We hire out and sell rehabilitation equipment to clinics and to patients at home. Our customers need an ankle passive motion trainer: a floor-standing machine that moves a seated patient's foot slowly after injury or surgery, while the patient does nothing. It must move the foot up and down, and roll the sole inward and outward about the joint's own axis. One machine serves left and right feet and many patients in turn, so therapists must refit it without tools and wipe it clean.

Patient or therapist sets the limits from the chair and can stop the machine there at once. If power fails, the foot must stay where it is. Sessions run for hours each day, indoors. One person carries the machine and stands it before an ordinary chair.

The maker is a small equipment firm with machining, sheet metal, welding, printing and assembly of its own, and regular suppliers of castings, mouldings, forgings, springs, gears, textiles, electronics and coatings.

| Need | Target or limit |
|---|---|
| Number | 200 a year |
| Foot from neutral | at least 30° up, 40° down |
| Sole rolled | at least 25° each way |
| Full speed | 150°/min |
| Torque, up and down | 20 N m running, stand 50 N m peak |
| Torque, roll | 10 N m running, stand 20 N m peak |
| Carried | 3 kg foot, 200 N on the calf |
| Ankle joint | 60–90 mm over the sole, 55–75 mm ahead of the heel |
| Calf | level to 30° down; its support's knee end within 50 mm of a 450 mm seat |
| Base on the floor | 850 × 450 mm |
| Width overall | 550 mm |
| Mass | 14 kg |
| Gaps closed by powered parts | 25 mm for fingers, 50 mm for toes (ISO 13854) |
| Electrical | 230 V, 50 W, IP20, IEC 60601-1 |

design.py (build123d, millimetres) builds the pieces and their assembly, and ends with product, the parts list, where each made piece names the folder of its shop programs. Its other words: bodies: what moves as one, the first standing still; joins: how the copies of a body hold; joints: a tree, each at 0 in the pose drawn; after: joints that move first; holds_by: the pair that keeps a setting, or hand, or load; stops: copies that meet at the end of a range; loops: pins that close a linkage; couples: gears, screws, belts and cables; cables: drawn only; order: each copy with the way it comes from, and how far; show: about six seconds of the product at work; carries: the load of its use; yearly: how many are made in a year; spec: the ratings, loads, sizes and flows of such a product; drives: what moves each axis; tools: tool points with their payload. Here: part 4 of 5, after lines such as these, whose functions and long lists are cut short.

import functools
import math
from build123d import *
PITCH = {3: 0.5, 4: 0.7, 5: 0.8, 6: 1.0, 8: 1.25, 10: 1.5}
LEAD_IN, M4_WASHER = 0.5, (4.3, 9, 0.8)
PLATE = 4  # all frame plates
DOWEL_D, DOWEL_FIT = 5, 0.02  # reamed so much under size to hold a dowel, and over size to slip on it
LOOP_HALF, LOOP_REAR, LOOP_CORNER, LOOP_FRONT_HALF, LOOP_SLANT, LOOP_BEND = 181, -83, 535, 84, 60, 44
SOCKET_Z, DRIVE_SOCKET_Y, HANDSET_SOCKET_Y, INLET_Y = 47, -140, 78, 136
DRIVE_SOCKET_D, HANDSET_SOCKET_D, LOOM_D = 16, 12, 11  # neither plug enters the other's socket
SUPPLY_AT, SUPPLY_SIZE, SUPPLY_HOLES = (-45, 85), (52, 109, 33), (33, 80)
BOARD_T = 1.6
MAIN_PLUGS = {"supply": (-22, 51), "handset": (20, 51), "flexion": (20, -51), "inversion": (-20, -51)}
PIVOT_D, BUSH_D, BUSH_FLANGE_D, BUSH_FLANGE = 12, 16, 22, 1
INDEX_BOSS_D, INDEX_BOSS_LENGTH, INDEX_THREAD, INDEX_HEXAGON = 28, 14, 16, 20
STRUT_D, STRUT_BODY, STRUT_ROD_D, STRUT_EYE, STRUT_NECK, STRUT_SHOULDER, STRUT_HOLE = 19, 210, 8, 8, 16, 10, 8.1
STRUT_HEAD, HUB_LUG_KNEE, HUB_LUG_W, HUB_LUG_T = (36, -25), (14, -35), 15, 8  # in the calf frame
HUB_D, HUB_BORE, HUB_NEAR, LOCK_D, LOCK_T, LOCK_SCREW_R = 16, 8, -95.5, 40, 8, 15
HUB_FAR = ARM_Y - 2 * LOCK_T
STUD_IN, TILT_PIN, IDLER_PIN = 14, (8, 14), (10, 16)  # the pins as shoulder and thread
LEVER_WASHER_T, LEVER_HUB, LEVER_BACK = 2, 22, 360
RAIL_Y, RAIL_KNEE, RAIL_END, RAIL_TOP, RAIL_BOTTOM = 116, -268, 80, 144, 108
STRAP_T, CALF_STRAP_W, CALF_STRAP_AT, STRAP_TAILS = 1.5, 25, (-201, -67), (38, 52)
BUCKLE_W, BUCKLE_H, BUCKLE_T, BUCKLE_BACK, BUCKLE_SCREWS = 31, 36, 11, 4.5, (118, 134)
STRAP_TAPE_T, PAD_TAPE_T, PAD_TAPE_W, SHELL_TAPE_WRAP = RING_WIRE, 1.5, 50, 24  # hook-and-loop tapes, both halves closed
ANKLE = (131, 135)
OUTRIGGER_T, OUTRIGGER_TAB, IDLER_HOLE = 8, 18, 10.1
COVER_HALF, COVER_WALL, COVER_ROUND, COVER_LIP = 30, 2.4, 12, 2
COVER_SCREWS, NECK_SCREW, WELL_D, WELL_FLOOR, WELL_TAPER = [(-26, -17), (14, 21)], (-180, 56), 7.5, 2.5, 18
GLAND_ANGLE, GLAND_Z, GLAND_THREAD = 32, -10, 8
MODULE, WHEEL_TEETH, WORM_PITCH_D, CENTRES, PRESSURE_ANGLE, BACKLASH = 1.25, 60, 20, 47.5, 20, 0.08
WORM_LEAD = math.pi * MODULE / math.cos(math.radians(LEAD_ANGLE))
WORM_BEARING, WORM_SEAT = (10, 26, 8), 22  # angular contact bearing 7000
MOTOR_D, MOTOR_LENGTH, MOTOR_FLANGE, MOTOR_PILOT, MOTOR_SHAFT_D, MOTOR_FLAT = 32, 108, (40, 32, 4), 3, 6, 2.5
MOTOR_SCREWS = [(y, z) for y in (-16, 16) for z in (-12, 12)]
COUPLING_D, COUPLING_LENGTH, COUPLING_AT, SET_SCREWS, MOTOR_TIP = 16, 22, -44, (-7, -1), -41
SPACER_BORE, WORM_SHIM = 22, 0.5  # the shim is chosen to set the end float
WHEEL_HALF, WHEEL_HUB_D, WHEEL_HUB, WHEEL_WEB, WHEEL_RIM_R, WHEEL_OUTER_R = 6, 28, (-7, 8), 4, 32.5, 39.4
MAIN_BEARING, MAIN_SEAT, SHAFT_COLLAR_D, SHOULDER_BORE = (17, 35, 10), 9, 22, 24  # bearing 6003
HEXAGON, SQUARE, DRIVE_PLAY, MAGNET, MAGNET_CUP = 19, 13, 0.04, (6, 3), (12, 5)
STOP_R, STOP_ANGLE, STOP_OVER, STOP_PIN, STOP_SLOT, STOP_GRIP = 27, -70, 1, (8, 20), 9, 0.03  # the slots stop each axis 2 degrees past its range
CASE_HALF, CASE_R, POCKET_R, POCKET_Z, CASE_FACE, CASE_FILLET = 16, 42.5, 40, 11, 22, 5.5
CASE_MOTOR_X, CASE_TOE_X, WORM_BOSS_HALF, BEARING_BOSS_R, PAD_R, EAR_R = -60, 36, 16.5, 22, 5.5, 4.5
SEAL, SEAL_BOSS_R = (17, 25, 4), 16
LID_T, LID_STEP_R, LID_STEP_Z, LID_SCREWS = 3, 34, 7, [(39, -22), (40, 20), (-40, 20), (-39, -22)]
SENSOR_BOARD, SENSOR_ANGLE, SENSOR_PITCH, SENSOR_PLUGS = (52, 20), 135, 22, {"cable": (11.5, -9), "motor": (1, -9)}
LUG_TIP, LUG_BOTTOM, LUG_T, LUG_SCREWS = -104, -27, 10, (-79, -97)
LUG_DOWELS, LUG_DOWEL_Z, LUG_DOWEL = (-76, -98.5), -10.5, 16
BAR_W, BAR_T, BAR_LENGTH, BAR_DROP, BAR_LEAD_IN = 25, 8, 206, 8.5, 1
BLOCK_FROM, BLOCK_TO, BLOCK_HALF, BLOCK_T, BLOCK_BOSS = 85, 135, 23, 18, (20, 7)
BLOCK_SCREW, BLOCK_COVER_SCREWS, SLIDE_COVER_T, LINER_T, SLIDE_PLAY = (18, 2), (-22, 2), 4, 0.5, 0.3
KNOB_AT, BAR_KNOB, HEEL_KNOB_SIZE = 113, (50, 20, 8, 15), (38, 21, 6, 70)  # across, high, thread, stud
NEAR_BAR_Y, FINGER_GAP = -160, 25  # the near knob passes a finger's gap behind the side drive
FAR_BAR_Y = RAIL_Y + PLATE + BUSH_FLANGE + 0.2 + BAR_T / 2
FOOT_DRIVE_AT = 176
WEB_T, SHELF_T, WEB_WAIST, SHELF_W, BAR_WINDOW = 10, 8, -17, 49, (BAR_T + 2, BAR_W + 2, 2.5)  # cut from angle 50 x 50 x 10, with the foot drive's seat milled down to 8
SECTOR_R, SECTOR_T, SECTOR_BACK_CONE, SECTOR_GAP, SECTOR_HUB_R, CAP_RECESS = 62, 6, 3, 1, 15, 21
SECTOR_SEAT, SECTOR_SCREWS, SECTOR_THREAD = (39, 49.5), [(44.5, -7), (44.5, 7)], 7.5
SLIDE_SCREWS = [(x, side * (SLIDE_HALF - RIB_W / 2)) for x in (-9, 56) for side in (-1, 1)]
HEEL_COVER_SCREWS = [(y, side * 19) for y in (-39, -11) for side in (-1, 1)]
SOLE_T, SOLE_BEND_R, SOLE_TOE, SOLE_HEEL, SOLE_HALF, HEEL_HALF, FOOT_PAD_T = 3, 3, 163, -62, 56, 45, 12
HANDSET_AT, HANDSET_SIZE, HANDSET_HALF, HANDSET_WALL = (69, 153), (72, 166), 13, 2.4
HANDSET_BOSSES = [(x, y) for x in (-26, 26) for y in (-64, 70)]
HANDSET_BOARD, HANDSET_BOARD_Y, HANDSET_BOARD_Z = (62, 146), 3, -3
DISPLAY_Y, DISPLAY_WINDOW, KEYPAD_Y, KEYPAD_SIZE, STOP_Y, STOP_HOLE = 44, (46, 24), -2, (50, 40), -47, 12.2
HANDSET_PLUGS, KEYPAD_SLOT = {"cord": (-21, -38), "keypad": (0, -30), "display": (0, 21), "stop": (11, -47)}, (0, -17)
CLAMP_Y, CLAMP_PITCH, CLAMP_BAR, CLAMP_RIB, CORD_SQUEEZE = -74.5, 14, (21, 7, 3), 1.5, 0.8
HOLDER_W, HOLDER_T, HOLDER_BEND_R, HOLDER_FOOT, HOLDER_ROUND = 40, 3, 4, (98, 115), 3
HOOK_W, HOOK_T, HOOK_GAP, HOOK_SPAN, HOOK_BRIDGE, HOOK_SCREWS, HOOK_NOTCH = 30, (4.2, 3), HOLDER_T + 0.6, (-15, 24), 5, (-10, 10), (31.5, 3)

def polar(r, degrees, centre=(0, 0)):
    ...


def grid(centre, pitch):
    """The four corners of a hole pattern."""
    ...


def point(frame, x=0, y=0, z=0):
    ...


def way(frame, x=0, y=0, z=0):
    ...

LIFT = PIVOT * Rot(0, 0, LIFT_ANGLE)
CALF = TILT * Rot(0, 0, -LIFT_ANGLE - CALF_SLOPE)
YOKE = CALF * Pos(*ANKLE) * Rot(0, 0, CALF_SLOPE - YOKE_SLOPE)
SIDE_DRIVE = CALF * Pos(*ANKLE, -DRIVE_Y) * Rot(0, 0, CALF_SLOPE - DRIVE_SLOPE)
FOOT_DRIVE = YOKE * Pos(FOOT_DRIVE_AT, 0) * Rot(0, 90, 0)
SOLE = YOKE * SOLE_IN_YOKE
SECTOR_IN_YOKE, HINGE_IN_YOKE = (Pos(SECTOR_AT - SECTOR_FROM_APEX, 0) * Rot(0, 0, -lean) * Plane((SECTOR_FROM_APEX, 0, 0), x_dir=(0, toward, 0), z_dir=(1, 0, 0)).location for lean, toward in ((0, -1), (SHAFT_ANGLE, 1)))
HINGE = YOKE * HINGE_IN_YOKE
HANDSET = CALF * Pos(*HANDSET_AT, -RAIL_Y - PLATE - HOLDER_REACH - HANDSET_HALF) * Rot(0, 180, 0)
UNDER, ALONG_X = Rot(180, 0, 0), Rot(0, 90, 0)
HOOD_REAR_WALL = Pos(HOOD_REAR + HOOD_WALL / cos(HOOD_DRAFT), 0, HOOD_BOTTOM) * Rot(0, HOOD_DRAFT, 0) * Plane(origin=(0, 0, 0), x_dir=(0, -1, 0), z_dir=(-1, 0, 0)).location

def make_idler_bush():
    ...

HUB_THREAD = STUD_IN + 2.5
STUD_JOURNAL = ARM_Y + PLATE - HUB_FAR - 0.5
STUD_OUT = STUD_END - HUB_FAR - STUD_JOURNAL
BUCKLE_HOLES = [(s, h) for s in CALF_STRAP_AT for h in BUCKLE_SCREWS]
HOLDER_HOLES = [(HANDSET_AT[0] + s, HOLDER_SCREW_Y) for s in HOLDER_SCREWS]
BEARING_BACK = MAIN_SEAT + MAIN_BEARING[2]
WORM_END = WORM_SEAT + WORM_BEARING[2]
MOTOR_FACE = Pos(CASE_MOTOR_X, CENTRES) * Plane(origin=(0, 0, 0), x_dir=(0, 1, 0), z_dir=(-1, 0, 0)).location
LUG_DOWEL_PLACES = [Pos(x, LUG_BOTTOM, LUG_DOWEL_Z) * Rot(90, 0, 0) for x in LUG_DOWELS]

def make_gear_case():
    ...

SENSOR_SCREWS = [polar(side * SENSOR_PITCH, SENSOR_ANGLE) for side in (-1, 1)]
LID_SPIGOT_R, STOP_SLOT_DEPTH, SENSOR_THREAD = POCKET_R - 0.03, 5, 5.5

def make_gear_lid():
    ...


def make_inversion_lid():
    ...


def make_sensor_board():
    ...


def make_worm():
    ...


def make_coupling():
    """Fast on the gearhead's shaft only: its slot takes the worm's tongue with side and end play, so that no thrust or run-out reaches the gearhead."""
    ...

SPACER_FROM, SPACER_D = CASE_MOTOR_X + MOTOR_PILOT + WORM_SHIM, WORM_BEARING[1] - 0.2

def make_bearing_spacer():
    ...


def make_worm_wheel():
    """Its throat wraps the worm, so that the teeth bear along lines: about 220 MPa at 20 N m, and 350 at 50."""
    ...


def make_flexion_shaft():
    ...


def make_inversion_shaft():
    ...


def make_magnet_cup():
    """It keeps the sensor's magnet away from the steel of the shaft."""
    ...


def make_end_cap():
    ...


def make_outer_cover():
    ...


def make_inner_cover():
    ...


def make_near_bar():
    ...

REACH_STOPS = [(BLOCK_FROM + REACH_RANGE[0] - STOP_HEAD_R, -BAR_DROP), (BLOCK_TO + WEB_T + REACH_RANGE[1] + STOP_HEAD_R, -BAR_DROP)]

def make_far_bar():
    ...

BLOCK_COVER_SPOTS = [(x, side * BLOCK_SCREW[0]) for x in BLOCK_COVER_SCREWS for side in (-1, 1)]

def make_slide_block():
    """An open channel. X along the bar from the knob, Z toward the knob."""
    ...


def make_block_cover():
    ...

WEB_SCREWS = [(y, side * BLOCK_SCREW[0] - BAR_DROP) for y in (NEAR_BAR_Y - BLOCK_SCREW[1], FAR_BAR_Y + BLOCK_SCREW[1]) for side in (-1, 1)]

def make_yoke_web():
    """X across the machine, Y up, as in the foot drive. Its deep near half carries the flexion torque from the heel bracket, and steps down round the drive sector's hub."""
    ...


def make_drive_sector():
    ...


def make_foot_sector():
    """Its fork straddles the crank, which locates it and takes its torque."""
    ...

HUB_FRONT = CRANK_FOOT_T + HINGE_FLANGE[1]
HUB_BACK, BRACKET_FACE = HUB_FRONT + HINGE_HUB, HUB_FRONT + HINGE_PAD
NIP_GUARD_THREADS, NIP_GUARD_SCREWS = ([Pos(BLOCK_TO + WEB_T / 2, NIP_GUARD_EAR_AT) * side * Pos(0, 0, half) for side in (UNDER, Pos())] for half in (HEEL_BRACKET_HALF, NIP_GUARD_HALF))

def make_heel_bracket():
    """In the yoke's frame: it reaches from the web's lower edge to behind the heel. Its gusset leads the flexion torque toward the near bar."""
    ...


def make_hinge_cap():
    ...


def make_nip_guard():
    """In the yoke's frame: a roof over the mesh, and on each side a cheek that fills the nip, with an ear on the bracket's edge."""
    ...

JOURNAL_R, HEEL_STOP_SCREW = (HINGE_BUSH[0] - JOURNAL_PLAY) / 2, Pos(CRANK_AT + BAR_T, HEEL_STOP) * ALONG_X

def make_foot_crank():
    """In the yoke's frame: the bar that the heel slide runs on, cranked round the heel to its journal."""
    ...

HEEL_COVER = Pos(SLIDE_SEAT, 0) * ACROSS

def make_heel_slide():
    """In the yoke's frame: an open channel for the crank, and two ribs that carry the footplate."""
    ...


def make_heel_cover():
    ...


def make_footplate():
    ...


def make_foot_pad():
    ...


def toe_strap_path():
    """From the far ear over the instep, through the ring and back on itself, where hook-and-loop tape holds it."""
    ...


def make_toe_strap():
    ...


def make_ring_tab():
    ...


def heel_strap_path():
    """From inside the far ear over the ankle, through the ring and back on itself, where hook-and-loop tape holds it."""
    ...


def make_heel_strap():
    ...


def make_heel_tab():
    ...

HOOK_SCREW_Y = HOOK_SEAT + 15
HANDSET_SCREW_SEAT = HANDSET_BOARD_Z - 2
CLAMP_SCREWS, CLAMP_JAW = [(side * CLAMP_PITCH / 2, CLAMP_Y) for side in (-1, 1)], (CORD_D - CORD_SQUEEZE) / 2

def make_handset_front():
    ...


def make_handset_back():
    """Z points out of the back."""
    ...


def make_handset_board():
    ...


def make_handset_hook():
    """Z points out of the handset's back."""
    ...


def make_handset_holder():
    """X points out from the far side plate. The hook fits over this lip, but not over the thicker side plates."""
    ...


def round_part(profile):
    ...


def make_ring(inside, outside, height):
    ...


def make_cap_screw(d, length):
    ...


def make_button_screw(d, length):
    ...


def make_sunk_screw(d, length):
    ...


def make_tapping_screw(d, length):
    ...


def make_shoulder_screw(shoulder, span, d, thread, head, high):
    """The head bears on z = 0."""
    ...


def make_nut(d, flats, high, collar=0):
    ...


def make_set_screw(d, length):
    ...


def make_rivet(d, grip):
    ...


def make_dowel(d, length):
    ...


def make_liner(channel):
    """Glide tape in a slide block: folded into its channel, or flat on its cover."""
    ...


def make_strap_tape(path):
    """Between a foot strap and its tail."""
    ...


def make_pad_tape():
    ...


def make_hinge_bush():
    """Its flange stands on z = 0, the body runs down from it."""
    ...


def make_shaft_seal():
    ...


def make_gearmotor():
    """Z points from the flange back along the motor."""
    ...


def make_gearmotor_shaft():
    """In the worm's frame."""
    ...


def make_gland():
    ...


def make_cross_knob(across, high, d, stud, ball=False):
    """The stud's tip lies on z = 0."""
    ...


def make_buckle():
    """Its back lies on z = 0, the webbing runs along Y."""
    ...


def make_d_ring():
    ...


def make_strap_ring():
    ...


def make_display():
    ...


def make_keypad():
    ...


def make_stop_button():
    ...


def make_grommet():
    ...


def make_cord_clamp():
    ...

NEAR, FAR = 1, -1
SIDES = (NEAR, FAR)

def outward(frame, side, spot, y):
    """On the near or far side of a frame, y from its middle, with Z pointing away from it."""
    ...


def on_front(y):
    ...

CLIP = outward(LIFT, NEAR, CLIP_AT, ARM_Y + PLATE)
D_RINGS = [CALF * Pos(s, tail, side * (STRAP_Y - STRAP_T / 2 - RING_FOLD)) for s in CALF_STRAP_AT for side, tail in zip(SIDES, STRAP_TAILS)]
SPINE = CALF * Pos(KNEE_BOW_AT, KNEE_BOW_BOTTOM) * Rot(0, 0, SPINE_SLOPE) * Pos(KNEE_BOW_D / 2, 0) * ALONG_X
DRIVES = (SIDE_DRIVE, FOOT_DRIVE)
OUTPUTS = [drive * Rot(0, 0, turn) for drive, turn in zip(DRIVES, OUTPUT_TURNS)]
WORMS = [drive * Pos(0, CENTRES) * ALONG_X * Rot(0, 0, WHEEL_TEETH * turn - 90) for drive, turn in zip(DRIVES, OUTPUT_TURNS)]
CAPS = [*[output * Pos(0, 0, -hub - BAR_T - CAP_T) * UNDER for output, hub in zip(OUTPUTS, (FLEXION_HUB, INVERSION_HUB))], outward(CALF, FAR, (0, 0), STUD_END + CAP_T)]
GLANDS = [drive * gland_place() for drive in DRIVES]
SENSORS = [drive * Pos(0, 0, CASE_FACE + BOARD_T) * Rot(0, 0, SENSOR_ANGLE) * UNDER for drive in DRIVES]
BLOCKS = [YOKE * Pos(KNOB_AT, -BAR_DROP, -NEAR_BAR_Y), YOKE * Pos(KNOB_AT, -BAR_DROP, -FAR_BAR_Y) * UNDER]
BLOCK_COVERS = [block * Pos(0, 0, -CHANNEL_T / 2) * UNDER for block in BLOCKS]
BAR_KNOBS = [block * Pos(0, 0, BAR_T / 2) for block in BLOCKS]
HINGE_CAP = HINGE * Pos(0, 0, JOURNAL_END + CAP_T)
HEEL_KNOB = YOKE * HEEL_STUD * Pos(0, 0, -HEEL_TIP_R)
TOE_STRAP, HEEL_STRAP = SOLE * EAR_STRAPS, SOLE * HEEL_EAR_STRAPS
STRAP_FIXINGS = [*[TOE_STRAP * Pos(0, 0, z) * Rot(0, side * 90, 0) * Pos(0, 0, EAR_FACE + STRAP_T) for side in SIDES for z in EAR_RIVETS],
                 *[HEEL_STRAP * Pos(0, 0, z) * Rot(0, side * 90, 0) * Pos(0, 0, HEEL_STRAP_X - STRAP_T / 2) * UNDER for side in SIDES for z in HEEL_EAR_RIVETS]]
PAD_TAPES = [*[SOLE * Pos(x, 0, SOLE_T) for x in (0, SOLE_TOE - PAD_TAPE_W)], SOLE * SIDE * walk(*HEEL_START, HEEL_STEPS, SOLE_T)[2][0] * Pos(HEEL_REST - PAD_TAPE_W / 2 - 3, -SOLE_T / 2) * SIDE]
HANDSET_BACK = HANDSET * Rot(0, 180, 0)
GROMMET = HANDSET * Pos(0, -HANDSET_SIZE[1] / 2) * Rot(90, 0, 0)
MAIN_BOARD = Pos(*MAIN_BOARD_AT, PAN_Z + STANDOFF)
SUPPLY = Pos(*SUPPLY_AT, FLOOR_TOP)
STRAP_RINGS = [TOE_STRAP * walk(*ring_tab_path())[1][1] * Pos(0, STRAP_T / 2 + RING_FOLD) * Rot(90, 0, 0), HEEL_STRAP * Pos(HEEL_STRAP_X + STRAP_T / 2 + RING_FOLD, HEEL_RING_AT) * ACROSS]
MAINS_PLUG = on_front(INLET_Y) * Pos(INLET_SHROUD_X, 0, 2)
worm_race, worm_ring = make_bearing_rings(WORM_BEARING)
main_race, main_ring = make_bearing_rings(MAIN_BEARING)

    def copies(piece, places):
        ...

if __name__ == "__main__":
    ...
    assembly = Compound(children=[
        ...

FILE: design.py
        *copies(make_buckle(), [CALF * Pos(s, RAIL_TOP - BUCKLE_H / 2, side * (RAIL_Y + PLATE)) * Rot(0, 90 - 90 * side, 0) for s in CALF_STRAP_AT for side in SIDES]),  # Buckle
        *copies(make_button_screw(3, 8), [outward(CALF, side, spot, RAIL_Y) * UNDER for side in SIDES for spot in BUCKLE_HOLES]),  # Buckle screw
        *copies(make_d_ring(), D_RINGS),  # D-ring
        *copies(make_gear_case(), DRIVES),  # Gear case
        SIDE_DRIVE * make_gear_lid(),  # Gear lid-1
        FOOT_DRIVE * make_inversion_lid(),  # Inversion lid-1
        *copies(make_cap_screw(3, 8), [drive * Pos(*spot, CASE_HALF + LID_T) for drive in DRIVES for spot in LID_SCREWS]),  # Lid screw
        *copies(make_shaft_seal(), [drive * Pos(0, 0, -CASE_FACE - SEAL[2]) for drive in DRIVES]),  # Shaft seal
        *copies(make_gearmotor(), [drive * MOTOR_FACE for drive in DRIVES]),  # Gearmotor
        *copies(make_gearmotor_shaft(), WORMS),  # Gearmotor shaft
        *copies(make_cap_screw(3, 10), [drive * MOTOR_FACE * Pos(*spot, MOTOR_FLANGE[2]) for drive in DRIVES for spot in MOTOR_SCREWS]),  # Motor screw
        *copies(make_bearing_spacer(), WORMS),  # Bearing spacer
        *copies(make_ring(SPACER_BORE, SPACER_D, WORM_SHIM), [worm * Pos(0, 0, SPACER_FROM - WORM_SHIM) for worm in WORMS]),  # Worm shim
        *copies(make_coupling(), [worm * Pos(0, 0, COUPLING_AT) for worm in WORMS]),  # Coupling
        *copies(make_set_screw(4, 5), [worm * Pos(MOTOR_FLAT + 5, 0, COUPLING_AT + z) * ALONG_X for worm in WORMS for z in SET_SCREWS]),  # Set screw
        *copies(make_worm(), WORMS),  # Worm
        *copies(worm_race, [worm * Pos(0, 0, z) for worm in WORMS for z in (-WORM_END, WORM_SEAT)]),  # Worm bearing inner
        *copies(worm_ring, [worm * Pos(0, 0, z) for worm in WORMS for z in (-WORM_END, WORM_SEAT)]),  # Worm bearing outer
        *copies(make_worm_wheel(), OUTPUTS),  # Worm wheel
        OUTPUTS[0] * make_flexion_shaft(),  # Flexion shaft-1
        OUTPUTS[1] * make_inversion_shaft(),  # Inversion shaft-1
        *copies(make_ring(17.1, 22, MAIN_SEAT - WHEEL_HUB[1]), [output * Pos(0, 0, WHEEL_HUB[1]) for output in OUTPUTS]),  # Shim
        *copies(make_dowel(*STOP_PIN), [output * Pos(*polar(STOP_R, STOP_ANGLE), LID_STEP_Z + STOP_SLOT_DEPTH - 1 - STOP_PIN[1]) for output in OUTPUTS]),  # Stop pin
        *copies(main_race, [output * Pos(0, 0, z) for output in OUTPUTS for z in (-BEARING_BACK, MAIN_SEAT)]),  # Output bearing inner
        *copies(main_ring, [output * Pos(0, 0, z) for output in OUTPUTS for z in (-BEARING_BACK, MAIN_SEAT)]),  # Output bearing outer
        *copies(make_magnet_cup(), [output * Pos(0, 0, BEARING_BACK) for output in OUTPUTS]),  # Magnet cup
        *copies(round_part([(0, 0), (3, 0), (3, 3), (0, 3)]), [output * Pos(0, 0, BEARING_BACK - MAGNET[1]) for output in OUTPUTS]),  # Sensor magnet
        *copies(make_sensor_board(), SENSORS),  # Sensor board
        *copies(make_button_screw(3, 6), [drive * Pos(*spot, CASE_FACE + BOARD_T) for drive in DRIVES for spot in SENSOR_SCREWS]),  # Sensor screw
        *copies(make_outer_cover(), DRIVES),  # Outer cover
        *copies(make_inner_cover(), [drive * UNDER for drive in DRIVES]),  # Inner cover
        *copies(make_nut(3, 5.5, 2 * CASE_FACE), [drive * Pos(*NECK_SCREW, -CASE_FACE) for drive in DRIVES]),  # Cover post

        *copies(make_button_screw(3, 8), [outward(drive, side, spot, CASE_FACE + WELL_FLOOR) for drive in DRIVES for side in SIDES for spot in (*COVER_SCREWS, NECK_SCREW)]),  # Cover screw
        *copies(make_gland(), GLANDS),  # Gland
        *copies(make_nut(GLAND_THREAD, 10, 2.5), [gland * Pos(0, 0, -COVER_WALL - 0.8) * UNDER for gland in GLANDS]),  # Gland nut
        *copies(make_end_cap(), CAPS),  # End cap
        *copies(make_sunk_screw(5, 12), [*CAPS, HINGE_CAP]),  # Cap screw
        *copies(make_button_screw(6, 16), [drive * Pos(x, LUG_BOTTOM - t) * Rot(90, 0, 0) for drive, t in zip(DRIVES, (OUTRIGGER_T, SHELF_T)) for x in LUG_SCREWS]),  # Drive screw
        *copies(make_dowel(DOWEL_D, LUG_DOWEL), [drive * place * Pos(0, 0, -LUG_T) for drive in DRIVES for place in LUG_DOWEL_PLACES]),  # Drive dowel
        YOKE * Pos(0, 0, -NEAR_BAR_Y - BAR_T / 2) * make_near_bar(),  # Near bar-1
        YOKE * Pos(0, 0, -FAR_BAR_Y - BAR_T / 2) * make_far_bar(),  # Far bar-1
        YOKE * Pos(0, 0, BAR_T / 2 - FAR_BAR_Y) * make_idler_bush(),  # Idler bush-1
        outward(CALF, FAR, ANKLE, RAIL_Y + PLATE + IDLER_PIN[0]) * make_shoulder_screw(PIVOT_D, IDLER_PIN[0], 10, IDLER_PIN[1], 20, 4),  # Idler pin-1
        outward(CALF, FAR, ANKLE, RAIL_Y) * UNDER * make_nut(10, 16, 8.4, 3),  # Idler nut-1
        *copies(make_cap_screw(4, 8), [*[YOKE * Pos(*spot, BAR_T / 2 - FAR_BAR_Y) for spot in REACH_STOPS], YOKE * HEEL_STOP_SCREW]),  # Stop screw
        *copies(make_slide_block(), BLOCKS),  # Slide block
        *copies(make_liner(True), BLOCKS),  # Block liner
        *copies(make_liner(False), BLOCKS),  # Cover liner
        *copies(make_block_cover(), BLOCK_COVERS),  # Block cover
        *copies(make_sunk_screw(4, 10), [*[cover * Pos(*spot, SLIDE_COVER_T) for cover in BLOCK_COVERS for spot in BLOCK_COVER_SPOTS], *[YOKE * HEEL_COVER * Pos(*spot, SLIDE_COVER_T) for spot in HEEL_COVER_SCREWS]]),  # Slide screw
        *copies(make_cross_knob(*BAR_KNOB), BAR_KNOBS),  # Bar knob
        FOOT_DRIVE * Pos(0, 0, BLOCK_TO - FOOT_DRIVE_AT) * make_yoke_web(),  # Yoke web-1
        *copies(make_button_screw(5, 20), [FOOT_DRIVE * Pos(*spot, BLOCK_TO + WEB_T - FOOT_DRIVE_AT) for spot in WEB_SCREWS]),  # Block screw
        YOKE * make_heel_bracket(),  # Heel bracket-1
        *copies(make_hinge_bush(), [HINGE * Pos(0, 0, HUB_FRONT) * UNDER, HINGE * Pos(0, 0, HUB_BACK)]),  # Hinge bush
        YOKE * make_nip_guard(),  # Nip guard-1
        *copies(make_button_screw(3, 8), [YOKE * place for place in NIP_GUARD_SCREWS]),  # Nip guard screw
        YOKE * SECTOR_IN_YOKE * make_drive_sector(),  # Drive sector-1
        HINGE * make_foot_sector(),  # Foot sector-1
        *copies(make_button_screw(4, 12), [HINGE * Pos(*spot, SECTOR_T) for spot in SECTOR_SCREWS]),  # Sector screw
        HINGE_CAP * make_hinge_cap(),  # Hinge cap-1
        YOKE * make_foot_crank(),  # Foot crank-1
        YOKE * make_heel_slide(),  # Heel slide-1
        YOKE * HEEL_COVER * make_heel_cover(),  # Heel cover-1
        HEEL_KNOB * make_cross_knob(*HEEL_KNOB_SIZE, ball=True),  # Heel knob-1
        SOLE * make_footplate(),  # Footplate-1
        *copies(make_sunk_screw(4, 10), [SOLE * Pos(*spot, SOLE_T) for spot in SLIDE_SCREWS]),  # Footplate screw
        *copies(make_pad_tape(), PAD_TAPES),  # Foot pad tape
        SOLE * Pos(0, 0, SOLE_T + PAD_TAPE_T) * make_foot_pad(),  # Foot pad-1
        TOE_STRAP * make_toe_strap(),  # Toe strap-1
        TOE_STRAP * make_strap_tape(toe_strap_path()),  # Toe strap tape-1
        TOE_STRAP * make_ring_tab(),  # Ring tab-1
        *copies(make_strap_ring(), STRAP_RINGS),  # Strap ring
        HEEL_STRAP * make_heel_strap(),  # Heel strap-1
        HEEL_STRAP * make_strap_tape(heel_strap_path()),  # Heel strap tape-1
        HEEL_STRAP * make_heel_tab(),  # Heel tab-1
        *copies(make_ring(*M4_WASHER), STRAP_FIXINGS),  # Strap washer
        *copies(make_rivet(4, SOLE_T + STRAP_T + M4_WASHER[2]), [place * Pos(0, 0, M4_WASHER[2]) for place in STRAP_FIXINGS]),  # Strap rivet
        CALF * Pos(HANDSET_AT[0], 0, -RAIL_Y - PLATE) * ALONG_X * make_handset_holder(),  # Handset holder-1
        *copies(make_button_screw(4, 8), [outward(CALF, FAR, spot, RAIL_Y + PLATE + HOLDER_T) for spot in HOLDER_HOLES]),  # Holder screw
        HANDSET * make_handset_front(),  # Handset front-1
        HANDSET_BACK * make_handset_back(),  # Handset back-1
        HANDSET * Pos(0, HANDSET_BOARD_Y, HANDSET_BOARD_Z) * make_handset_board(),  # Handset board-1
        *copies(make_tapping_screw(2.9, 13), [HANDSET_BACK * Pos(*spot, -HANDSET_SCREW_SEAT) for spot in HANDSET_BOSSES]),  # Handset screw
        HANDSET * Pos(0, DISPLAY_Y, HANDSET_HALF - HANDSET_WALL) * make_display(),  # Display-1
        HANDSET * Pos(0, KEYPAD_Y, HANDSET_HALF - 0.5) * make_keypad(),  # Keypad-1
        HANDSET * Pos(0, STOP_Y, HANDSET_HALF) * make_stop_button(),  # Stop button-1
        HANDSET * Pos(0, STOP_Y, HANDSET_HALF - HANDSET_WALL) * UNDER * make_nut(12, 14, 2.5),  # Button nut-1
        GROMMET * make_grommet(),  # Cord grommet-1
        HANDSET * Pos(0, CLAMP_Y, -CLAMP_JAW) * UNDER * make_cord_clamp(),  # Cord clamp-1
        *copies(make_tapping_screw(2.9, 13), [HANDSET * Pos(*spot, -CLAMP_JAW - CLAMP_BAR[2]) * UNDER for spot in CLAMP_SCREWS]),  # Clamp screw
        HANDSET_BACK * Pos(0, 0, HANDSET_HALF) * make_handset_hook(),  # Handset hook-1
        *copies(make_tapping_screw(2.9, 13), [HANDSET_BACK * Pos(x, HOOK_SCREW_Y, HANDSET_HALF + HOOK_T[0]) for x in HOOK_SCREWS]),  # Hook screw
    ])


# ---- Product
FRAME, WHITE, BLACK, STEEL, NICKEL = "#55668f paint", "#eceef0 plastic", "#1b1b1d plastic", "stainless steel", "chrome"
S235, S355, ALU, SHEET_ALU, INOX = "mild steel S235", "structural steel S355", "aluminium 6061-T6", "aluminium 5052-H32", "stainless steel 304"


def n(piece, *numbers):
    return [f"{piece}-{k}" for k in numbers or (1,)]


def ones(*pieces):
    return [f"{piece}-1" for piece in pieces]


def of_drive(k, piece, each=1):
    """The copies of a piece in drive k."""
    return n(piece, *range(each * (k - 1) + 1, each * k + 1))


def thread(d, start, end, male=False, pitch=None):
    return {"male": male, "d": d, "pitch": pitch or PITCH[d], "from": list(start), "to": list(end)}


def unscrews(d, length):
    """A clamp screw's travel, from tight until it is off its thread."""
    return {"pitch": PITCH[d], "range": [0, 360 * math.ceil(length / PITCH[d])], "comes_out": True}


def put(names, direction=None, travel=30, **more):
    return {"put": [names] if isinstance(names, str) else names, **({"from": list(direction), "travel": travel} if direction else {}), **more}


def made(material, finish, *pieces, **more):
    return {piece: {"folder": piece.lower().replace(" ", "_"), "material": material, "finish": finish, **more} for piece in pieces}


def standard(size, *pieces):
    return {piece: {"bought": size, **({"finish": STEEL} if size.startswith("ISO") else {})} for piece in pieces}


def unit(name, material, finish, grams, **more):
    return {"bought": name, "material": material, "finish": finish, "grams": grams, **more}


GEARMOTOR = "brushed DC motor 24 V 15 W with 32 mm gearhead 120:1, pulse encoder and 5-way lead with plug"
GAS_SPRING, PLUNGER, LOCK = "friction-stop gas spring 8/19, stroke 160, 200 N, friction 100 N", "cam-action indexing plunger M16x1.5, pin 8", "pair of serrated locking plates 40 mm"
SINK_DAMPER = "hydraulic damper 8/19, stroke 149.5, 490 N at 20 mm/s when pushed in, end stop for 1000 N"
THRUST_BEARING, TAPE = "angular contact ball bearing 7000 B, 10 x 26 x 8", "hook-and-loop tape, both halves"
pieces = {
    **made(S235, FRAME, "Near bracket", "Far bracket", "Front plate", "Tie tube"),
    **made(S235, FRAME, "Index boss", threads=[thread(INDEX_THREAD, (0, 0, INDEX_BOSS_LENGTH), (0, 0, 0), pitch=1.5)]),
    **made(S355, FRAME, "Base loop", "Cross tube", "Strut lug", "Near arm", "Far arm", "Lift peg", "Cross rod", "Tilt quadrant", "Hub lug", "Knee bow", "Ankle bow", "Spine", "Near side plate", "Far side plate", "Outrigger"),
    **made(S355, FRAME, "Tilt hub", threads=[thread(10, (0, 0, -HUB_FAR), (0, 0, HUB_THREAD - HUB_FAR)), thread(10, (0, 0, -HUB_NEAR), (0, 0, -HUB_NEAR - HUB_THREAD))]),
    **made(SHEET_ALU, "aluminium", "Base pan", "Mains guard"),
    **made(SHEET_ALU, FRAME, "Footplate"),
    **made(ALU, FRAME, "Gear case", "Slide block", "Block cover", "Heel slide", "Heel cover", "Yoke web"),
    **made(ALU, "aluminium", "Gear lid", "Inversion lid", "Bearing spacer", "Magnet cup", "Handset hook"),
    **made("aluminium 7075-T6", "aluminium", "Near bar", "Far bar", "Foot crank"),
    **made("steel C45", NICKEL, "Flexion shaft", "Inversion shaft"),
    **made(INOX, STEEL, "Pivot shaft"),
    **made("stainless steel 303", STEEL, "End cap", "Coupling"),
    **made("stainless steel 303", STEEL, "Tilt stud", threads=[thread(10, (0, 0, -2.5), (0, 0, -STUD_IN), True), thread(10, (0, 0, STUD_JOURNAL + 2.5), (0, 0, STUD_JOURNAL + STUD_OUT), True)]),
    **made("phosphor bronze", "bronze", "Pivot bush"),
    **made("acetal (POM)", BLACK, "Idler bush"),
    **made("ABS V0", WHITE, "Base cover"),
    **made("ABS", WHITE, "Outer cover", "Inner cover", "Handset front", "Handset back"),
    **made("ABS", "#5d6a8c plastic", "Calf shell"),
    **made("foam", "#3b5aa0 plastic", "Calf pad", "Foot pad"),  # cut from closed-cell sheet with a vinyl face that wipes clean
    **made("fabric", BLACK, "Calf strap", "Toe strap", "Ring tab", "Heel strap", "Heel tab"),
    **made("rubber EPDM", WHITE, "Slot seal"),
    **made("FR4", "green", "Main board", "Sensor board", "Handset board"),
    **made(ALU, FRAME, "Heel bracket"),
    **made(ALU, "aluminium", "Hinge cap"),
    # The sectors are hard anodised, and run with a film of grease.
    **made("aluminium 7075-T6", "aluminium", "Drive sector", "Foot sector"),
    **made("PETG", BLACK, "Nip guard"),
    **made(SHEET_ALU, FRAME, "Handset holder"),
    **standard("TAPPING 3.5x9.5", "Foot screw", "Pan screw"),
    **standard("TAPPING 2.9x13", "Handset screw", "Hook screw", "Clamp screw"),
    **standard("CLINCH M3", "Clinch nut"),
    **standard("STANDOFF M3x8", "Standoff"),
    **standard("STUD M4x10", "Earth stud"),
    **standard("ISO4032 M4", "Earth nut"),
    **standard("ISO7380 M3x6", "Supply screw", "Main board screw", "Sensor screw"),
    **standard("ISO7380 M3x8", "Buckle screw", "Cover screw", "Nip guard screw"),
    **standard("RIVET 4x5.3", "Strap rivet"),
    **standard("ISO7380 M4x6", "Earth screw"),
    **standard("ISO7380 M4x8", "Prop screw", "Clip screw", "Holder screw"),
    **standard("ISO7380 M4x12", "Sector screw"),
    **standard("ISO10642 M3x6", "Base cover screw"),
    **standard("ISO7380 M5x10", "Lock screw"),
    **standard("ISO7380 M6x16", "Drive screw"),
    **standard("ISO4762 M3x8", "Lid screw"),
    **standard("ISO4762 M3x10", "Motor screw"),
    **standard("ISO4762 M4x8", "Stop screw"),
    **standard("ISO7380 M5x20", "Block screw"),
    **standard("ISO10642 M4x10", "Footplate screw", "Slide screw"),
    **standard("ISO10642 M5x12", "Cap screw"),
    **standard("ISO4017 M8x16", "Pivot bolt"),
    **standard("ISO4026 M4x5", "Set screw"),
    **standard("ISO2338 8x20", "Stop pin"),
    **standard("ISO2338 5x10", "Lock dowel"),
    **standard("ISO2338 5x16", "Drive dowel"),
    **standard("ISO7040 M6", "Strut nut"),  # 3 N m draws the lug against the screw's shoulder; the eye turns free
    **standard("ISO7040 M10", "Idler nut"),
    **standard("ISO7089 M4", "Strap washer", "Clip washer"),
    **standard("ISO7089 M10", "Lever washer"),
    **standard("BEARING 6003", "Output bearing inner", "Output bearing outer"),
    # A matched gear set, which runs in grease in the sealed case. Its maker finishes the journals, the tongue and the bores.
    "Worm": unit("hardened and ground worm, module 1.25, single start, right hand", "case-hardening steel 16MnCr5", "steel", 100),
    "Worm wheel": unit("throated worm wheel, module 1.25, 60 teeth, for centres 47.5", "phosphor bronze", "bronze", 240),
    "Worm bearing inner": unit(THRUST_BEARING, "bearing steel 100Cr6", "steel", 5),
    "Worm bearing outer": unit(THRUST_BEARING, "bearing steel 100Cr6", "steel", 14),
    "Foot": unit("saddle foot for 22 mm tube", "rubber", "#39446a plastic", 2),
    "Power supply": unit("enclosed medical power supply 100-240 V to 24 V 65 W", "PC V0", BLACK, 230, threads=[thread(3, (*spot, 0), (*spot, 6)) for spot in grid((0, 0), SUPPLY_HOLES)]),
    "Sensor magnet": unit("disc magnet 6 x 3, magnetised across its diameter", "sintered steel", NICKEL, 0.6),
    "Earth washer": unit("DIN 6798 A serrated lock washer M4", "spring steel", "zinc steel", 0.2),
    "Earth terminal": unit("earth ring terminal M4", "copper", "brass", 0.8),
    "Mains inlet": unit("snap-in IEC 60320 C14 inlet 250 V 10 A with double-pole switch and fuses", "PA6-GF30 V0", BLACK, 30),
    "Mains plug": unit("IEC 60320 C13 connector with moulded-on strain relief, on a detachable mains lead", "PVC", WHITE, 25),
    "Socket": unit("16 mm circular panel socket, 12 pins, 5 A, keyed", "zinc", NICKEL, 12, threads=[thread(DRIVE_SOCKET_D, (0, 0, 0), (0, 0, -8), True, 1)]),
    "Socket nut": unit("socket lock nut M16x1", "brass C360", NICKEL, 3, threads=[thread(DRIVE_SOCKET_D, (0, 0, 0), (0, 0, 3), pitch=1)]),
    "Plug": unit("16 mm circular plug, 12 pins, 5 A, keyed, with locking ring and a clamp for two 5 mm cables", "zinc", NICKEL, 20),
    "Handset socket": unit("12 mm circular panel socket, 6 pins, 3 A, keyed", "zinc", NICKEL, 7, threads=[thread(HANDSET_SOCKET_D, (0, 0, 0), (0, 0, -8), True, 1)]),
    "Handset socket nut": unit("socket lock nut M12x1", "brass C360", NICKEL, 2, threads=[thread(HANDSET_SOCKET_D, (0, 0, 0), (0, 0, 3), pitch=1)]),
    "Handset plug": unit("12 mm circular plug, 6 pins, 3 A, keyed, with locking ring and a clamp for 4 mm cord", "zinc", NICKEL, 11),
    "Cover prop": unit("hexagon spacer M4 x 60", "PA6", WHITE, 3.5, threads=[thread(4, (0, 0, 0), (0, 0, 10))]),
    "Plunger body": unit(PLUNGER, INOX, STEEL, 33, threads=[thread(INDEX_THREAD, (0, 0, INDEX_BOSS_LENGTH), (0, 0, 0.5), True, 1.5)]),
    "Plunger pin": unit(PLUNGER, INOX, "blackened steel", 28),
    "Gas cylinder": unit(GAS_SPRING, S235, "black paint", 120),
    "Gas rod": unit(GAS_SPRING, "steel C45", "#6a6a6e paint", 85),
    "Damper cylinder": unit(SINK_DAMPER, S235, "black paint", 145),
    "Damper rod": unit(SINK_DAMPER, "steel C45", "#6a6a6e paint", 85),
    "Strut screw": unit("ISO 7379 shoulder screw 8 x 10 M6", "alloy steel 42CrMo4", "blackened steel", 10, threads=[thread(6, (0, 0, -STRUT_SHOULDER), (0, 0, -STRUT_SHOULDER - 11), True)]),
    "Tilt pin": unit("low-head shoulder screw 12 x 8 M10", INOX, FRAME, 23, threads=[thread(10, (0, 0, -TILT_PIN[0]), (0, 0, -sum(TILT_PIN)), True)]),
    "Idler pin": unit("low-head shoulder screw 12 x 10 M10", INOX, STEEL, 26, threads=[thread(10, (0, 0, -IDLER_PIN[0]), (0, 0, -sum(IDLER_PIN)), True)]),
    "Small tube plug": unit("ribbed plug for tube 10 x 1.5", "LDPE", "#55668f plastic", 0.3),
    "Large tube plug": unit("ribbed plug for tube 16 x 2", "LDPE", "#55668f plastic", 0.8),
    "Cable clip": unit("P-clip 12 mm", "PA6", BLACK, 1),
    "Hub lock plate": unit(LOCK, "sintered steel", "blackened steel", 60, threads=[thread(5, (side * LOCK_SCREW_R, 0, 0), (side * LOCK_SCREW_R, 0, LOCK_T - 1)) for side in SIDES]),
    "Arm lock plate": unit(LOCK, "sintered steel", "blackened steel", 60, threads=[thread(5, (side * LOCK_SCREW_R, 0, 0), (side * LOCK_SCREW_R, 0, LOCK_T - 1)) for side in SIDES]),
    # Drawn flat. With the lever back at its cap they still press with 580 N, and the lock's teeth hold 15 N m. Of the foot end's 12.5 N m,
    # or 20.5 with a 3 kg foot, the gas spring carries 9.5, and its friction holds 3.8 more.
    "Lever springs": unit("stack of six disc springs DIN 2093 B 20", "spring steel", "zinc steel", 9),
    "Tilt lever": unit("clamp lever M10, tapped through", "zinc", "black paint", 70, threads=[thread(10, (0, 0, 0), (0, 0, LEVER_HUB))]),
    "Buckle": unit("screw-on cam buckle for 25 mm webbing, with two brass inserts M3", "PA6-GF30", BLACK, 12, threads=[thread(3, (0, y, 0), (0, y, BUCKLE_BACK + 0.2)) for y in (-8, 8)]),
    "D-ring": unit("D-ring for 25 mm webbing", S235, "black paint", 6),
    "Strap ring": unit("rectangular ring for 30 mm webbing", INOX, STEEL, 6),
    "Toe strap tape": unit(f"sew-on {TAPE}, 30 x 120", "fabric", BLACK, 2.5),
    "Heel strap tape": unit(f"sew-on {TAPE}, 30 x 115", "fabric", BLACK, 2.5),
    "Shell tape": unit(f"self-adhesive {TAPE}, 25 x 60", "fabric", BLACK, 1),
    "Seam tape": unit("self-adhesive binding tape, 6 x 170", "fabric", "#27417f plastic", 0.5),
    "Calf pad tape": unit(f"self-adhesive {TAPE}, 50 x 58", "fabric", BLACK, 2),
    "Foot pad tape": unit(f"self-adhesive {TAPE}, 50 x 50", "fabric", BLACK, 1.7),
    "Block liner": unit("self-adhesive PTFE glide tape 0.5, 50 x 44", "PTFE", WHITE, 2.2),
    "Cover liner": unit("self-adhesive PTFE glide tape 0.5, 50 x 25", "PTFE", WHITE, 1.3),
    "Hinge bush": unit("flanged plain bush 20 x 23 x 11.5, steel-backed with PTFE lining", "steel DC01", "zinc steel", 11),
    "Shaft seal": unit("radial shaft seal 17 x 25 x 4", "rubber NBR", "black rubber", 2),
    "Gearmotor": unit(GEARMOTOR, S235, "zinc steel", 320),
    "Gearmotor shaft": unit(GEARMOTOR, "steel C45", "steel", 5.5),
    "Worm shim": unit("shim ring 22 x 25.8 x 0.5", "spring steel", "steel", 0.6),
    "Shim": unit("shim ring 17 x 22 x 1", "spring steel", "steel", 1),
    "Cover post": unit("hexagon spacer M3 x 44", ALU, "aluminium", 3, threads=[thread(3, (0, 0, 0), (0, 0, 2 * CASE_FACE))]),
    "Gland": unit("cable gland M8x1.25 for 5 mm cable", "brass C360", NICKEL, 7, threads=[thread(GLAND_THREAD, (0, 0, 0), (0, 0, -6.5), True)]),
    "Gland nut": unit("gland lock nut M8x1.25", "brass C360", NICKEL, 1, threads=[thread(GLAND_THREAD, (0, 0, 0), (0, 0, 2.5))]),
    "Bar knob": unit("low cross knob 50 with brass-tipped stud M8 x 15", "PA6-GF30", BLACK, 35, threads=[thread(8, (0, 0, 15), (0, 0, 0), True)]),
    "Heel knob": unit("cross knob 38 with ball-ended stud M6 x 70", "PA6-GF30", BLACK, 26, threads=[thread(6, (0, 0, HEEL_KNOB_SIZE[3]), (0, 0, 0), True)]),
    "Display": unit("LCD module 128 x 64, I2C, 5 V, with lead and plug", "glass", "#20302c plastic", 12),
    "Keypad": unit("self-adhesive membrane keypad, four keys, with flat tail 80 long", "PET", "#3b5aa0 plastic", 2),
    "Stop button": unit("latching stop button 12 mm, break contact 24 V 1 A", "PA6", "#c0281e plastic", 9, threads=[thread(12, (0, 0, 0), (0, 0, -8), True, 0.75)]),
    "Button nut": unit("button lock nut M12x0.75", "brass C360", NICKEL, 1, threads=[thread(12, (0, 0, 0), (0, 0, 2.5), pitch=0.75)]),
    "Cord grommet": unit("strain relief grommet for 4 mm cord", "rubber", WHITE, 1),
    "Cord clamp": unit("cord clamp bar, holes 14 apart", "PA6", WHITE, 0.4),
}


SHAFTS, LIDS, BRACKETS = ones("Flexion shaft", "Inversion shaft"), ones("Gear lid", "Inversion lid"), ones("Near bracket", "Far bracket")


def drive_fixed(k):
    counts = {"Gear case": 1, "Drive dowel": 2, "Lid screw": 4, "Shaft seal": 1, "Gearmotor": 1, "Motor screw": 4, "Bearing spacer": 1, "Worm shim": 1, "Worm bearing outer": 2, "Output bearing outer": 2, "Sensor board": 1, "Sensor screw": 2,
              "Outer cover": 1, "Inner cover": 1, "Cover post": 1, "Cover screw": 6, "Gland": 1, "Gland nut": 1}
    return [LIDS[k - 1], *[copy for piece, each in counts.items() for copy in of_drive(k, piece, each)]]


def drive_worm(k):
    return [f"Worm-{k}", f"Coupling-{k}", f"Gearmotor shaft-{k}", *of_drive(k, "Set screw", 2), *of_drive(k, "Worm bearing inner", 2)]


def drive_output(k):
    return [SHAFTS[k - 1], *[f"{piece}-{k}" for piece in ("Worm wheel", "Shim", "Stop pin", "Magnet cup", "Sensor magnet", "End cap", "Cap screw")], *of_drive(k, "Output bearing inner", 2)]


def drive_joins(k):
    return [[f"Stop pin-{k}", f"Worm wheel-{k}", "press"], [f"Magnet cup-{k}", SHAFTS[k - 1], "glue"], [f"Sensor magnet-{k}", f"Magnet cup-{k}", "glue"], *[[copy, f"Gear case-{k}", "press"] for copy in of_drive(k, "Shaft seal") + of_drive(k, "Drive dowel", 2)],
            [of_drive(k, "Worm bearing inner", 2)[0], f"Worm-{k}", "press"], *[[race, SHAFTS[k - 1], "press"] for race in of_drive(k, "Output bearing inner", 2)]]


def drive_steps(k):
    """The wheel's throat wraps the worm, so the wheel goes in first and the worm is screwed through it, until it slips into the far bearing."""
    drive, worm = DRIVES[k - 1], WORMS[k - 1]
    out, back, motor_end = way(drive, z=1), way(drive, z=-1), way(drive, x=-1)
    worm_bearings, main_bearings = ([[f"{kind} bearing inner-{j}", f"{kind} bearing outer-{j}"] for j in (2 * k - 1, 2 * k)] for kind in ("Worm", "Output"))
    cover_screws = of_drive(k, "Cover screw", 6)
    return [
        {"group": f"worm {k}", "steps": [put(f"Worm-{k}"), put(worm_bearings[0], motor_end)]},
        {"group": f"motor {k}", "steps": [put([f"Gearmotor-{k}", f"Gearmotor shaft-{k}"]), put(f"Coupling-{k}", way(drive, x=1)), put(of_drive(k, "Set screw", 2), way(worm, x=1), 15)]},
        {"group": f"output {k}", "steps": [
            put(SHAFTS[k - 1]), put(f"Worm wheel-{k}", out, 40), put(f"Stop pin-{k}", out), put(f"Shim-{k}", out),
            put(main_bearings[1], out), put(main_bearings[0], back, 100), put(f"Magnet cup-{k}", out, 10), put(f"Sensor magnet-{k}", out, 10)]},
        {"group": f"inner cover {k}", "steps": [put(f"Inner cover-{k}"), put(f"Cover post-{k}", out, 50), put(cover_screws[5], back)]},
        {"group": f"gland {k}", "steps": [put(f"Gland-{k}"), put(f"Gland nut-{k}", way(GLANDS[k - 1], z=-1), 10)]},
        {"group": f"drive {k}", "steps": [
            put(f"Gear case-{k}"), put(of_drive(k, "Drive dowel", 2), way(drive, y=-1), 20), put(worm_bearings[1], motor_end, 100), put(f"@output {k}", out, 120), put(f"Shaft seal-{k}", back, 90),
            put(LIDS[k - 1], out), put(of_drive(k, "Lid screw", 4), out), put(f"@worm {k}", motor_end, 100, lead=WORM_LEAD, at=point(worm)),
            put(f"Bearing spacer-{k}", motor_end, 40), put(f"Worm shim-{k}", motor_end), put(f"@motor {k}", motor_end, 40), put(of_drive(k, "Motor screw", 4), motor_end, 120),
            put(f"Sensor board-{k}", out), put(of_drive(k, "Sensor screw", 2), out), put(f"@inner cover {k}", back, 130), put(cover_screws[3:5], back)]},
    ]


def drive_closing(k):
    """On the machine: the cable is plugged in and its gland dropped into the notch."""
    out = way(DRIVES[k - 1], z=1)
    return [put(f"@gland {k}", way(GLANDS[k - 1], x=1), 40), put(f"Outer cover-{k}", out, 50), put(of_drive(k, "Cover screw", 6)[:3], out)]


UP, DOWN, AHEAD, BEHIND, TO_NEAR, TO_FAR = (0, 0, 1), (0, 0, -1), (1, 0, 0), (-1, 0, 0), (0, -1, 0), (0, 1, 0)
OUTWARD = (TO_NEAR, TO_FAR)
CALF_UP, YOKE_OUT, YOKE_IN, SOLE_UP = way(CALF, y=1), way(YOKE, x=1), way(YOKE, x=-1), way(SOLE, z=1)
HINGE_OUT, HINGE_IN = way(HINGE, z=1), way(HINGE, z=-1)


def both(piece, travel=30, first=1, ways=OUTWARD):
    """A near and a far copy, each from its own side."""
    return [put(f"{piece}-{first + k}", direction, travel) for k, direction in enumerate(ways)]


order = [
    put("Base loop-1"), put("Cross tube-1", BEHIND, 130), put(n("Strut lug", 1, 2), UP, 60), put(BRACKETS, UP), *both("Index boss"), put("Front plate-1", UP, 160),
    put(n("Clinch nut", 1, 2), path=[[0, 0, -5], [-40, 0, 0]]), put("Mains inlet-1", AHEAD, 40), put(ones("Socket", "Handset socket"), AHEAD), put(ones("Socket nut", "Handset socket nut"), BEHIND, 20),
    {"group": "guard", "steps": [put("Mains guard-1"), put(n("Clinch nut", 5, 6, 7, 8), UP, 10)]},
    {"group": "pan", "steps": [
        put("Base pan-1"), put(n("Standoff", 1, 2, 3, 4) + ones("Earth stud"), DOWN), put(n("Clinch nut", 3, 4), way(HOOD_REAR_WALL, z=-1), 15), put("Earth washer-1", UP), put("Earth terminal-1", UP), put("Earth nut-1", UP),
        put("Power supply-1", UP), put(n("Supply screw", 1, 2, 3, 4), DOWN), put("@guard", UP, 70), put(n("Supply screw", 5, 6, 7, 8), DOWN),
        put("Main board-1", UP), put(n("Main board screw", 1, 2, 3, 4), UP), put("Cover prop-1", UP), put("Prop screw-1", DOWN)]},
    put("@pan", DOWN, 80), put(n("Pan screw", 1, 2, 3, 4), DOWN), put(n("Foot", 1, 2, 3, 4), DOWN), put(n("Foot screw", 1, 2, 3, 4), DOWN),
    put("Earth washer-2", TO_FAR), put("Earth terminal-2", TO_FAR), put("Earth screw-1", TO_FAR),
    put("Base cover-1", BEHIND, 240), put(n("Base cover screw", 1, 2), UP), put(n("Base cover screw", 3, 4), way(HOOD_REAR_WALL, z=1)), put(n("Slot seal", 1, 2), path=[[0, 0, 1], [-90, 0, 0]]),
    {"group": "lift arms", "steps": [
        put("Cross rod-1"), put("Far arm-1", TO_FAR), put("Lift peg-1", TO_FAR), put("Tie tube-1", TO_NEAR), put("Near arm-1", TO_NEAR), *both("Pivot bush"), put("Pivot shaft-1", TO_NEAR, 230),
        put("Cable clip-1", TO_NEAR), put("Clip washer-1", TO_NEAR), put("Clip screw-1", TO_NEAR)]},
    put("@lift arms", UP, 90), *both("Pivot bolt"),
    *[put([f"Plunger body-{k}", f"Plunger pin-{k}"], direction, 40) for k, direction in enumerate(OUTWARD, 1)],

    {"group": "calf frame", "steps": [
        put("Tilt hub-1"), put("Tilt quadrant-1", TO_FAR), put(n("Hub lug", 1, 2), way(CALF, *HUB_LUG_KNEE)), put("Ankle bow-1", CALF_UP), put("Near side plate-1", TO_NEAR), put("Far side plate-1", TO_FAR), put("Knee bow-1", way(CALF, x=-1)),
        put("Spine-1", CALF_UP), put("Outrigger-1", TO_NEAR), put(n("Small tube plug", 1, 2) + n("Large tube plug", 1, 2), CALF_UP, 15), put("Small tube plug-3", way(SPINE, z=1), 15),
        put(n("Lock dowel", 1, 2), TO_FAR, 15), put(ones("Hub lock plate", "Arm lock plate"), TO_FAR), put(n("Lock screw", 1, 2), TO_NEAR, 15)]},
    put("@calf frame", way(LIFT, y=1), 120), put("Tilt pin-1", TO_NEAR), put(n("Lock dowel", 3, 4), TO_FAR), put(n("Lock screw", 3, 4), TO_FAR),
    put("Tilt stud-1", TO_FAR, 60), put("Lever washer-1", TO_FAR), put("Lever springs-1", TO_FAR), put("Tilt lever-1", TO_FAR, 40), put("End cap-3", TO_FAR), put("Cap screw-3", TO_FAR),
    # Gas spring and damper go on at their full length, with lift and tilt at their upper stops.
    *[put(strut, path=[[0, 14 * direction[1], 0], [60, 0, -20]]) for strut, direction in zip((ones("Gas cylinder", "Gas rod"), ones("Damper cylinder", "Damper rod")), OUTWARD)],
    *both("Strut screw", 25), *both("Strut screw", 25, 3), *both("Strut nut", 15, 1, OUTWARD[::-1]),
    *drive_steps(1), *drive_steps(2),
    put("@drive 1", path=[[8 * v for v in way(SIDE_DRIVE, y=1)], [0, -130, 0]]), put(n("Drive screw", 1, 2), way(SIDE_DRIVE, y=-1)), put("Near bar-1", TO_FAR), put("End cap-1", TO_FAR), put("Cap screw-1", TO_FAR),
    {"group": "far bar", "steps": [put("Far bar-1"), put("Idler bush-1", TO_NEAR), put("Stop screw-1", TO_NEAR)]},
    put("@far bar", TO_FAR), put("Idler pin-1", TO_FAR), put("Idler nut-1", TO_NEAR),
    *[step for k, inward in enumerate(OUTWARD[::-1], 1) for step in (
        {"group": f"block cover {k}", "steps": [put(f"Block cover-{k}"), put(f"Cover liner-{k}", OUTWARD[k - 1], 10)]},
        {"group": f"block {k}", "steps": [put(f"Slide block-{k}"), put(f"Block liner-{k}", inward, 15), put(f"@block cover {k}", inward), put(of_drive(k, "Slide screw", 4), inward)]})],
    {"group": "heel slide", "steps": [put("Heel slide-1"), put("Heel cover-1", YOKE_OUT), put(n("Slide screw", 9, 10, 11, 12), YOKE_OUT)]},
    {"group": "crank", "steps": [put("Foot crank-1"), put("Foot sector-1", HINGE_OUT, 40), put(n("Sector screw", 1, 2), HINGE_OUT)]},
    {"group": "foot drive", "steps": [put("@drive 2"), put("Drive sector-1", YOKE_IN), put("End cap-2", YOKE_IN), put("Cap screw-2", YOKE_IN)]},
    # The crank goes in lying to one side, and is swung upright under the guard. The foot drive then comes down on its dowels, so that its middle tooth enters the middle gap.
    {"group": "carriage", "steps": [
        put("Yoke web-1"), put("Heel bracket-1", way(YOKE, y=-1)), put("Hinge bush-1", HINGE_IN), put("Hinge bush-2", HINGE_OUT), put("@block 1", YOKE_IN), put("@block 2", YOKE_IN), put(n("Block screw", 1, 2, 3, 4), YOKE_OUT),
        put("Nip guard-1", YOKE_IN), put("Nip guard screw-1", TO_FAR), put("Nip guard screw-2", TO_NEAR),
        put("@crank", HINGE_IN, 70, turn={"at": point(HINGE), "axis": HINGE_IN, "angle": 110}), put("Hinge cap-1", HINGE_OUT), put("Cap screw-4", HINGE_OUT),
        put("@heel slide", way(YOKE, y=1), 90), put("Stop screw-3", YOKE_OUT), put("@foot drive", way(YOKE, y=1), 170), put(n("Drive screw", 3, 4), way(YOKE, y=-1))]},
    put("@carriage", YOKE_OUT, 140), put("Stop screw-2", TO_NEAR, 15), *both("Bar knob"), *drive_closing(1), *drive_closing(2),
    # The foot straps' eyes and tapes are stitched on the bench.
    {"group": "ring tab", "steps": [put("Strap ring-1"), put("Ring tab-1", in_place="threaded")]},
    {"group": "heel tab", "steps": [put("Strap ring-2"), put("Heel tab-1", in_place="threaded")]},
    put("Footplate-1", SOLE_UP, 40), put(n("Footplate screw", 1, 2, 3, 4), SOLE_UP), *[put(f"Foot pad tape-{k}", way(place, z=1), 10) for k, place in enumerate(PAD_TAPES, 1)],
    put("@ring tab", TO_NEAR), put("@heel tab", TO_FAR), *[put(copy, in_place="threaded") for copy in ones("Toe strap", "Toe strap tape", "Heel strap", "Heel strap tape")],
    *[put(f"{piece}-{k}", way(place, z=1), 20) for k, place in enumerate(STRAP_FIXINGS, 1) for piece in ("Strap washer", "Strap rivet")],
    put("Foot pad-1", path=[[4 * v for v in way(SOLE, x=1, z=1)], [260 * v for v in way(SOLE, x=1)]]), put("Heel knob-1", way(HEEL_KNOB, z=1), 55),
    # Each calf strap takes its buckles before its eyes are stitched, and goes on and off with them.
    *[step for k in (1, 2) for step in (
        {"group": f"sling {k}", "steps": [put(f"Calf strap-{k}"), put(of_drive(k, "Buckle", 2), along=f"Calf strap-{k}"), put(of_drive(k, "D-ring", 2), along=f"Calf strap-{k}"), put(f"Shell tape-{k}", CALF_UP)]},
        put(f"@sling {k}", CALF_UP, 160))],
    put(n("Buckle screw", 1, 2, 3, 4), TO_FAR), put(n("Buckle screw", 5, 6, 7, 8), TO_NEAR),
    {"group": "calf shell", "steps": [put("Calf shell-1"), put("Seam tape-1", way(CALF, y=-1))]}, put("@calf shell", CALF_UP, 90), put(n("Calf pad tape", 1, 2), CALF_UP), put("Calf pad-1", CALF_UP, 90),
    {"group": "handset", "steps": [
        put("Handset front-1"), put("Display-1", TO_NEAR), put("Keypad-1", TO_FAR), put("Stop button-1", TO_FAR), put("Button nut-1", TO_NEAR), put("Handset board-1", TO_NEAR), put("Cord grommet-1", TO_NEAR),
        put("Cord clamp-1", TO_NEAR), put(n("Clamp screw", 1, 2), TO_NEAR), put("Handset back-1", TO_NEAR), put(n("Handset screw", 1, 2, 3, 4), TO_NEAR), put("Handset hook-1", TO_NEAR), put(n("Hook screw", 1, 2), TO_NEAR)]},
    put("Handset holder-1", TO_FAR), put(n("Holder screw", 1, 2), TO_FAR), put("@handset", CALF_UP, 100), put(ones("Plug", "Handset plug"), AHEAD), put("Mains plug-1", AHEAD),
]

GREY_WRAP, PALE, RED, DARK, BROWN, BLUE, EARTH = (f"{colour} plastic" for colour in ("#4b4e58", "#dfe2e8", "#c0281e", "#1b1b1d", "#6b4226", "#2850b0", "#7fae2a"))
WORLD, COIL_R, COIL_PITCH = Location(), 4.6, 5
COIL_LINE = [(327, 176, 206), (321, 160, 135), (300, 140, 79), (260, 126, 42), (214, 118, 27), (172, 112, 23)]


def via(body, frame, spot, heading=None):
    return [body, point(frame, *spot), *([way(frame, *heading)] if heading else [])]


def cable(d, finish, *through):
    return {"d": d, "finish": finish, "through": list(through)}


def coil():
    """The turns of the handset's cord, four points to each."""
    line = Edge.make_spline([Vector(spot) for spot in COIL_LINE])
    quarters = 4 * round(line.length / COIL_PITCH)
    for k in range(quarters + 1):
        place = Plane(line @ (k / quarters), x_dir=Vector(0, 1, 0).cross(line % (k / quarters)), z_dir=line % (k / quarters)).location * Rot(0, 0, 90 * k)
        yield via("base", place, (COIL_R, 0, 0), (0, 2 * math.pi * COIL_R, COIL_PITCH))


def loom(y):
    """From the drive plug to the clip on the near arm; its bow is the slack for the full lift."""
    return [via("base", on_front(DRIVE_SOCKET_Y), (y, 0, 23), (0, 0, 1)), via("base", on_front(DRIVE_SOCKET_Y), (y, 0, 38), (0, 0, 1)), *[via("base", WORLD, (x, side + y, z)) for x, side, z in ((143, -150, 40), (184, -200, 70), (196, -216, 136))],
            via("lift arms", WORLD, (200, -166 + y, 188)), via("lift arms", CLIP, (-8, -14, 7.2 - y), (1, 0, 0)), via("lift arms", CLIP, (16, -14, 7.2 - y), (1, 0, 0))]


def drive_leads(body, drive, gland, sensor):
    """A drive's cable plugs into the sensor board. The gearmotor's lead plugs in beside it: two cores to the motor, three to its encoder."""
    tail, plugs = CASE_MOTOR_X - MOTOR_LENGTH, {name: via(body, sensor, (*spot, -1.6), (0, -1, 0)) for name, spot in SENSOR_PLUGS.items()}
    over_case = lambda y: [via(body, drive, (-22, y - 4, 24.8), (-1, 0.2, 0)), via(body, drive, (-46, y + 1, 24.5), (-1, 0.3, 0)), via(body, drive, (-85, y + 17, 19))]
    return [*[cable(d, colour, plugs["cable"], *over_case(y), via(body, drive, (-150, 20 + y, -2), (-1, 0, -0.3)), via(body, gland, (0, 0, -7), (0, 0, 1))) for d, colour, y in ((1, RED, 2.8), (1, DARK, 3.8), (1.6, GREY_WRAP, 5.2))],
            *[cable(1, colour, plugs["motor"], *over_case(y), via(body, drive, (-150, 18, z)), via(body, drive, (tail - 7, 34, z), (0, 1, 0)), via(body, drive, (tail, 42, z), (1, 0, 0))) for colour, y, z in ((RED, -1, 8), (DARK, 0, 4))],
            cable(1.4, GREY_WRAP, plugs["motor"], *over_case(1.4), via(body, drive, (-140, 22, 8)), via(body, drive, (tail + 8, CENTRES - MOTOR_D / 2 + 3, 0), (0, 1, 0)))]


def main_plug(name, x=0):
    return via("base", MAIN_BOARD * Pos(*MAIN_PLUGS[name]), (x, 0, BOARD_T + 7), UP)


def handset_plug(name, z, heading, side=1):
    x, y = HANDSET_PLUGS[name]
    return via("calf frame", HANDSET, (side * x, y, HANDSET_BOARD_Z + z), heading)


# Mains, 100 to 240 V, 0.5 A: lead, fused and switched inlet, brown and blue to the supply; one earth lead to the frame and one to the pan, each on bare metal.
# 24 V, 2.7 A: from the supply to the main board, through its 1.5 A fuse, the stop relay and a soft-starting MOSFET to two DRV8870 bridges, limited to about 0.53 and 0.25 A; overload comparators.
# 5 V, 0.2 A: regulator on the main board; controller, watchdog, latches, current amplifiers, both encoders, both angle sensors, handset.
# Each drive: six cores from its own kind of plug on the main board through the 16 mm socket to its sensor board: motor (2), 5 V, ground, encoder pulses, angle.
# Handset: six cores through the 12 mm socket: 5 V, ground, clock and data for display and keys, and the stop loop (2).
# The stop button's break contact carries the relay's coil current: pressed, or with the handset unplugged, relay and MOSFET each cut both motors off. The controller reads all three.
# The watchdog, or a quarter over the rated load in either motor's lead, latches them off without the controller; after an overload they stay off until the stop button has been pressed and let out.
cables = [
    cable(7, PALE, via("base", MAINS_PLUG, (0, 0, 20), (0, 0, 1)), via("base", MAINS_PLUG, (0, 0, 36), (0, 0, 1)), via("base", WORLD, (175, LOOP_HALF, 36)), via("base", WORLD, (250, 250, 3.6), (1, 0.8, 0)), via("base", WORLD, (560, 330, 3.6), (1, 0.1, 0))),
    *[cable(2.4, colour, via("base", on_front(INLET_Y), (y, 6, -28), (0, 0, -1)), via("base", SUPPLY, (x + 18, 49, 42), BEHIND), via("base", SUPPLY, (x, 49, 18), DOWN)) for colour, x, y in ((BROWN, -6, 4), (BLUE, 10, -4))],
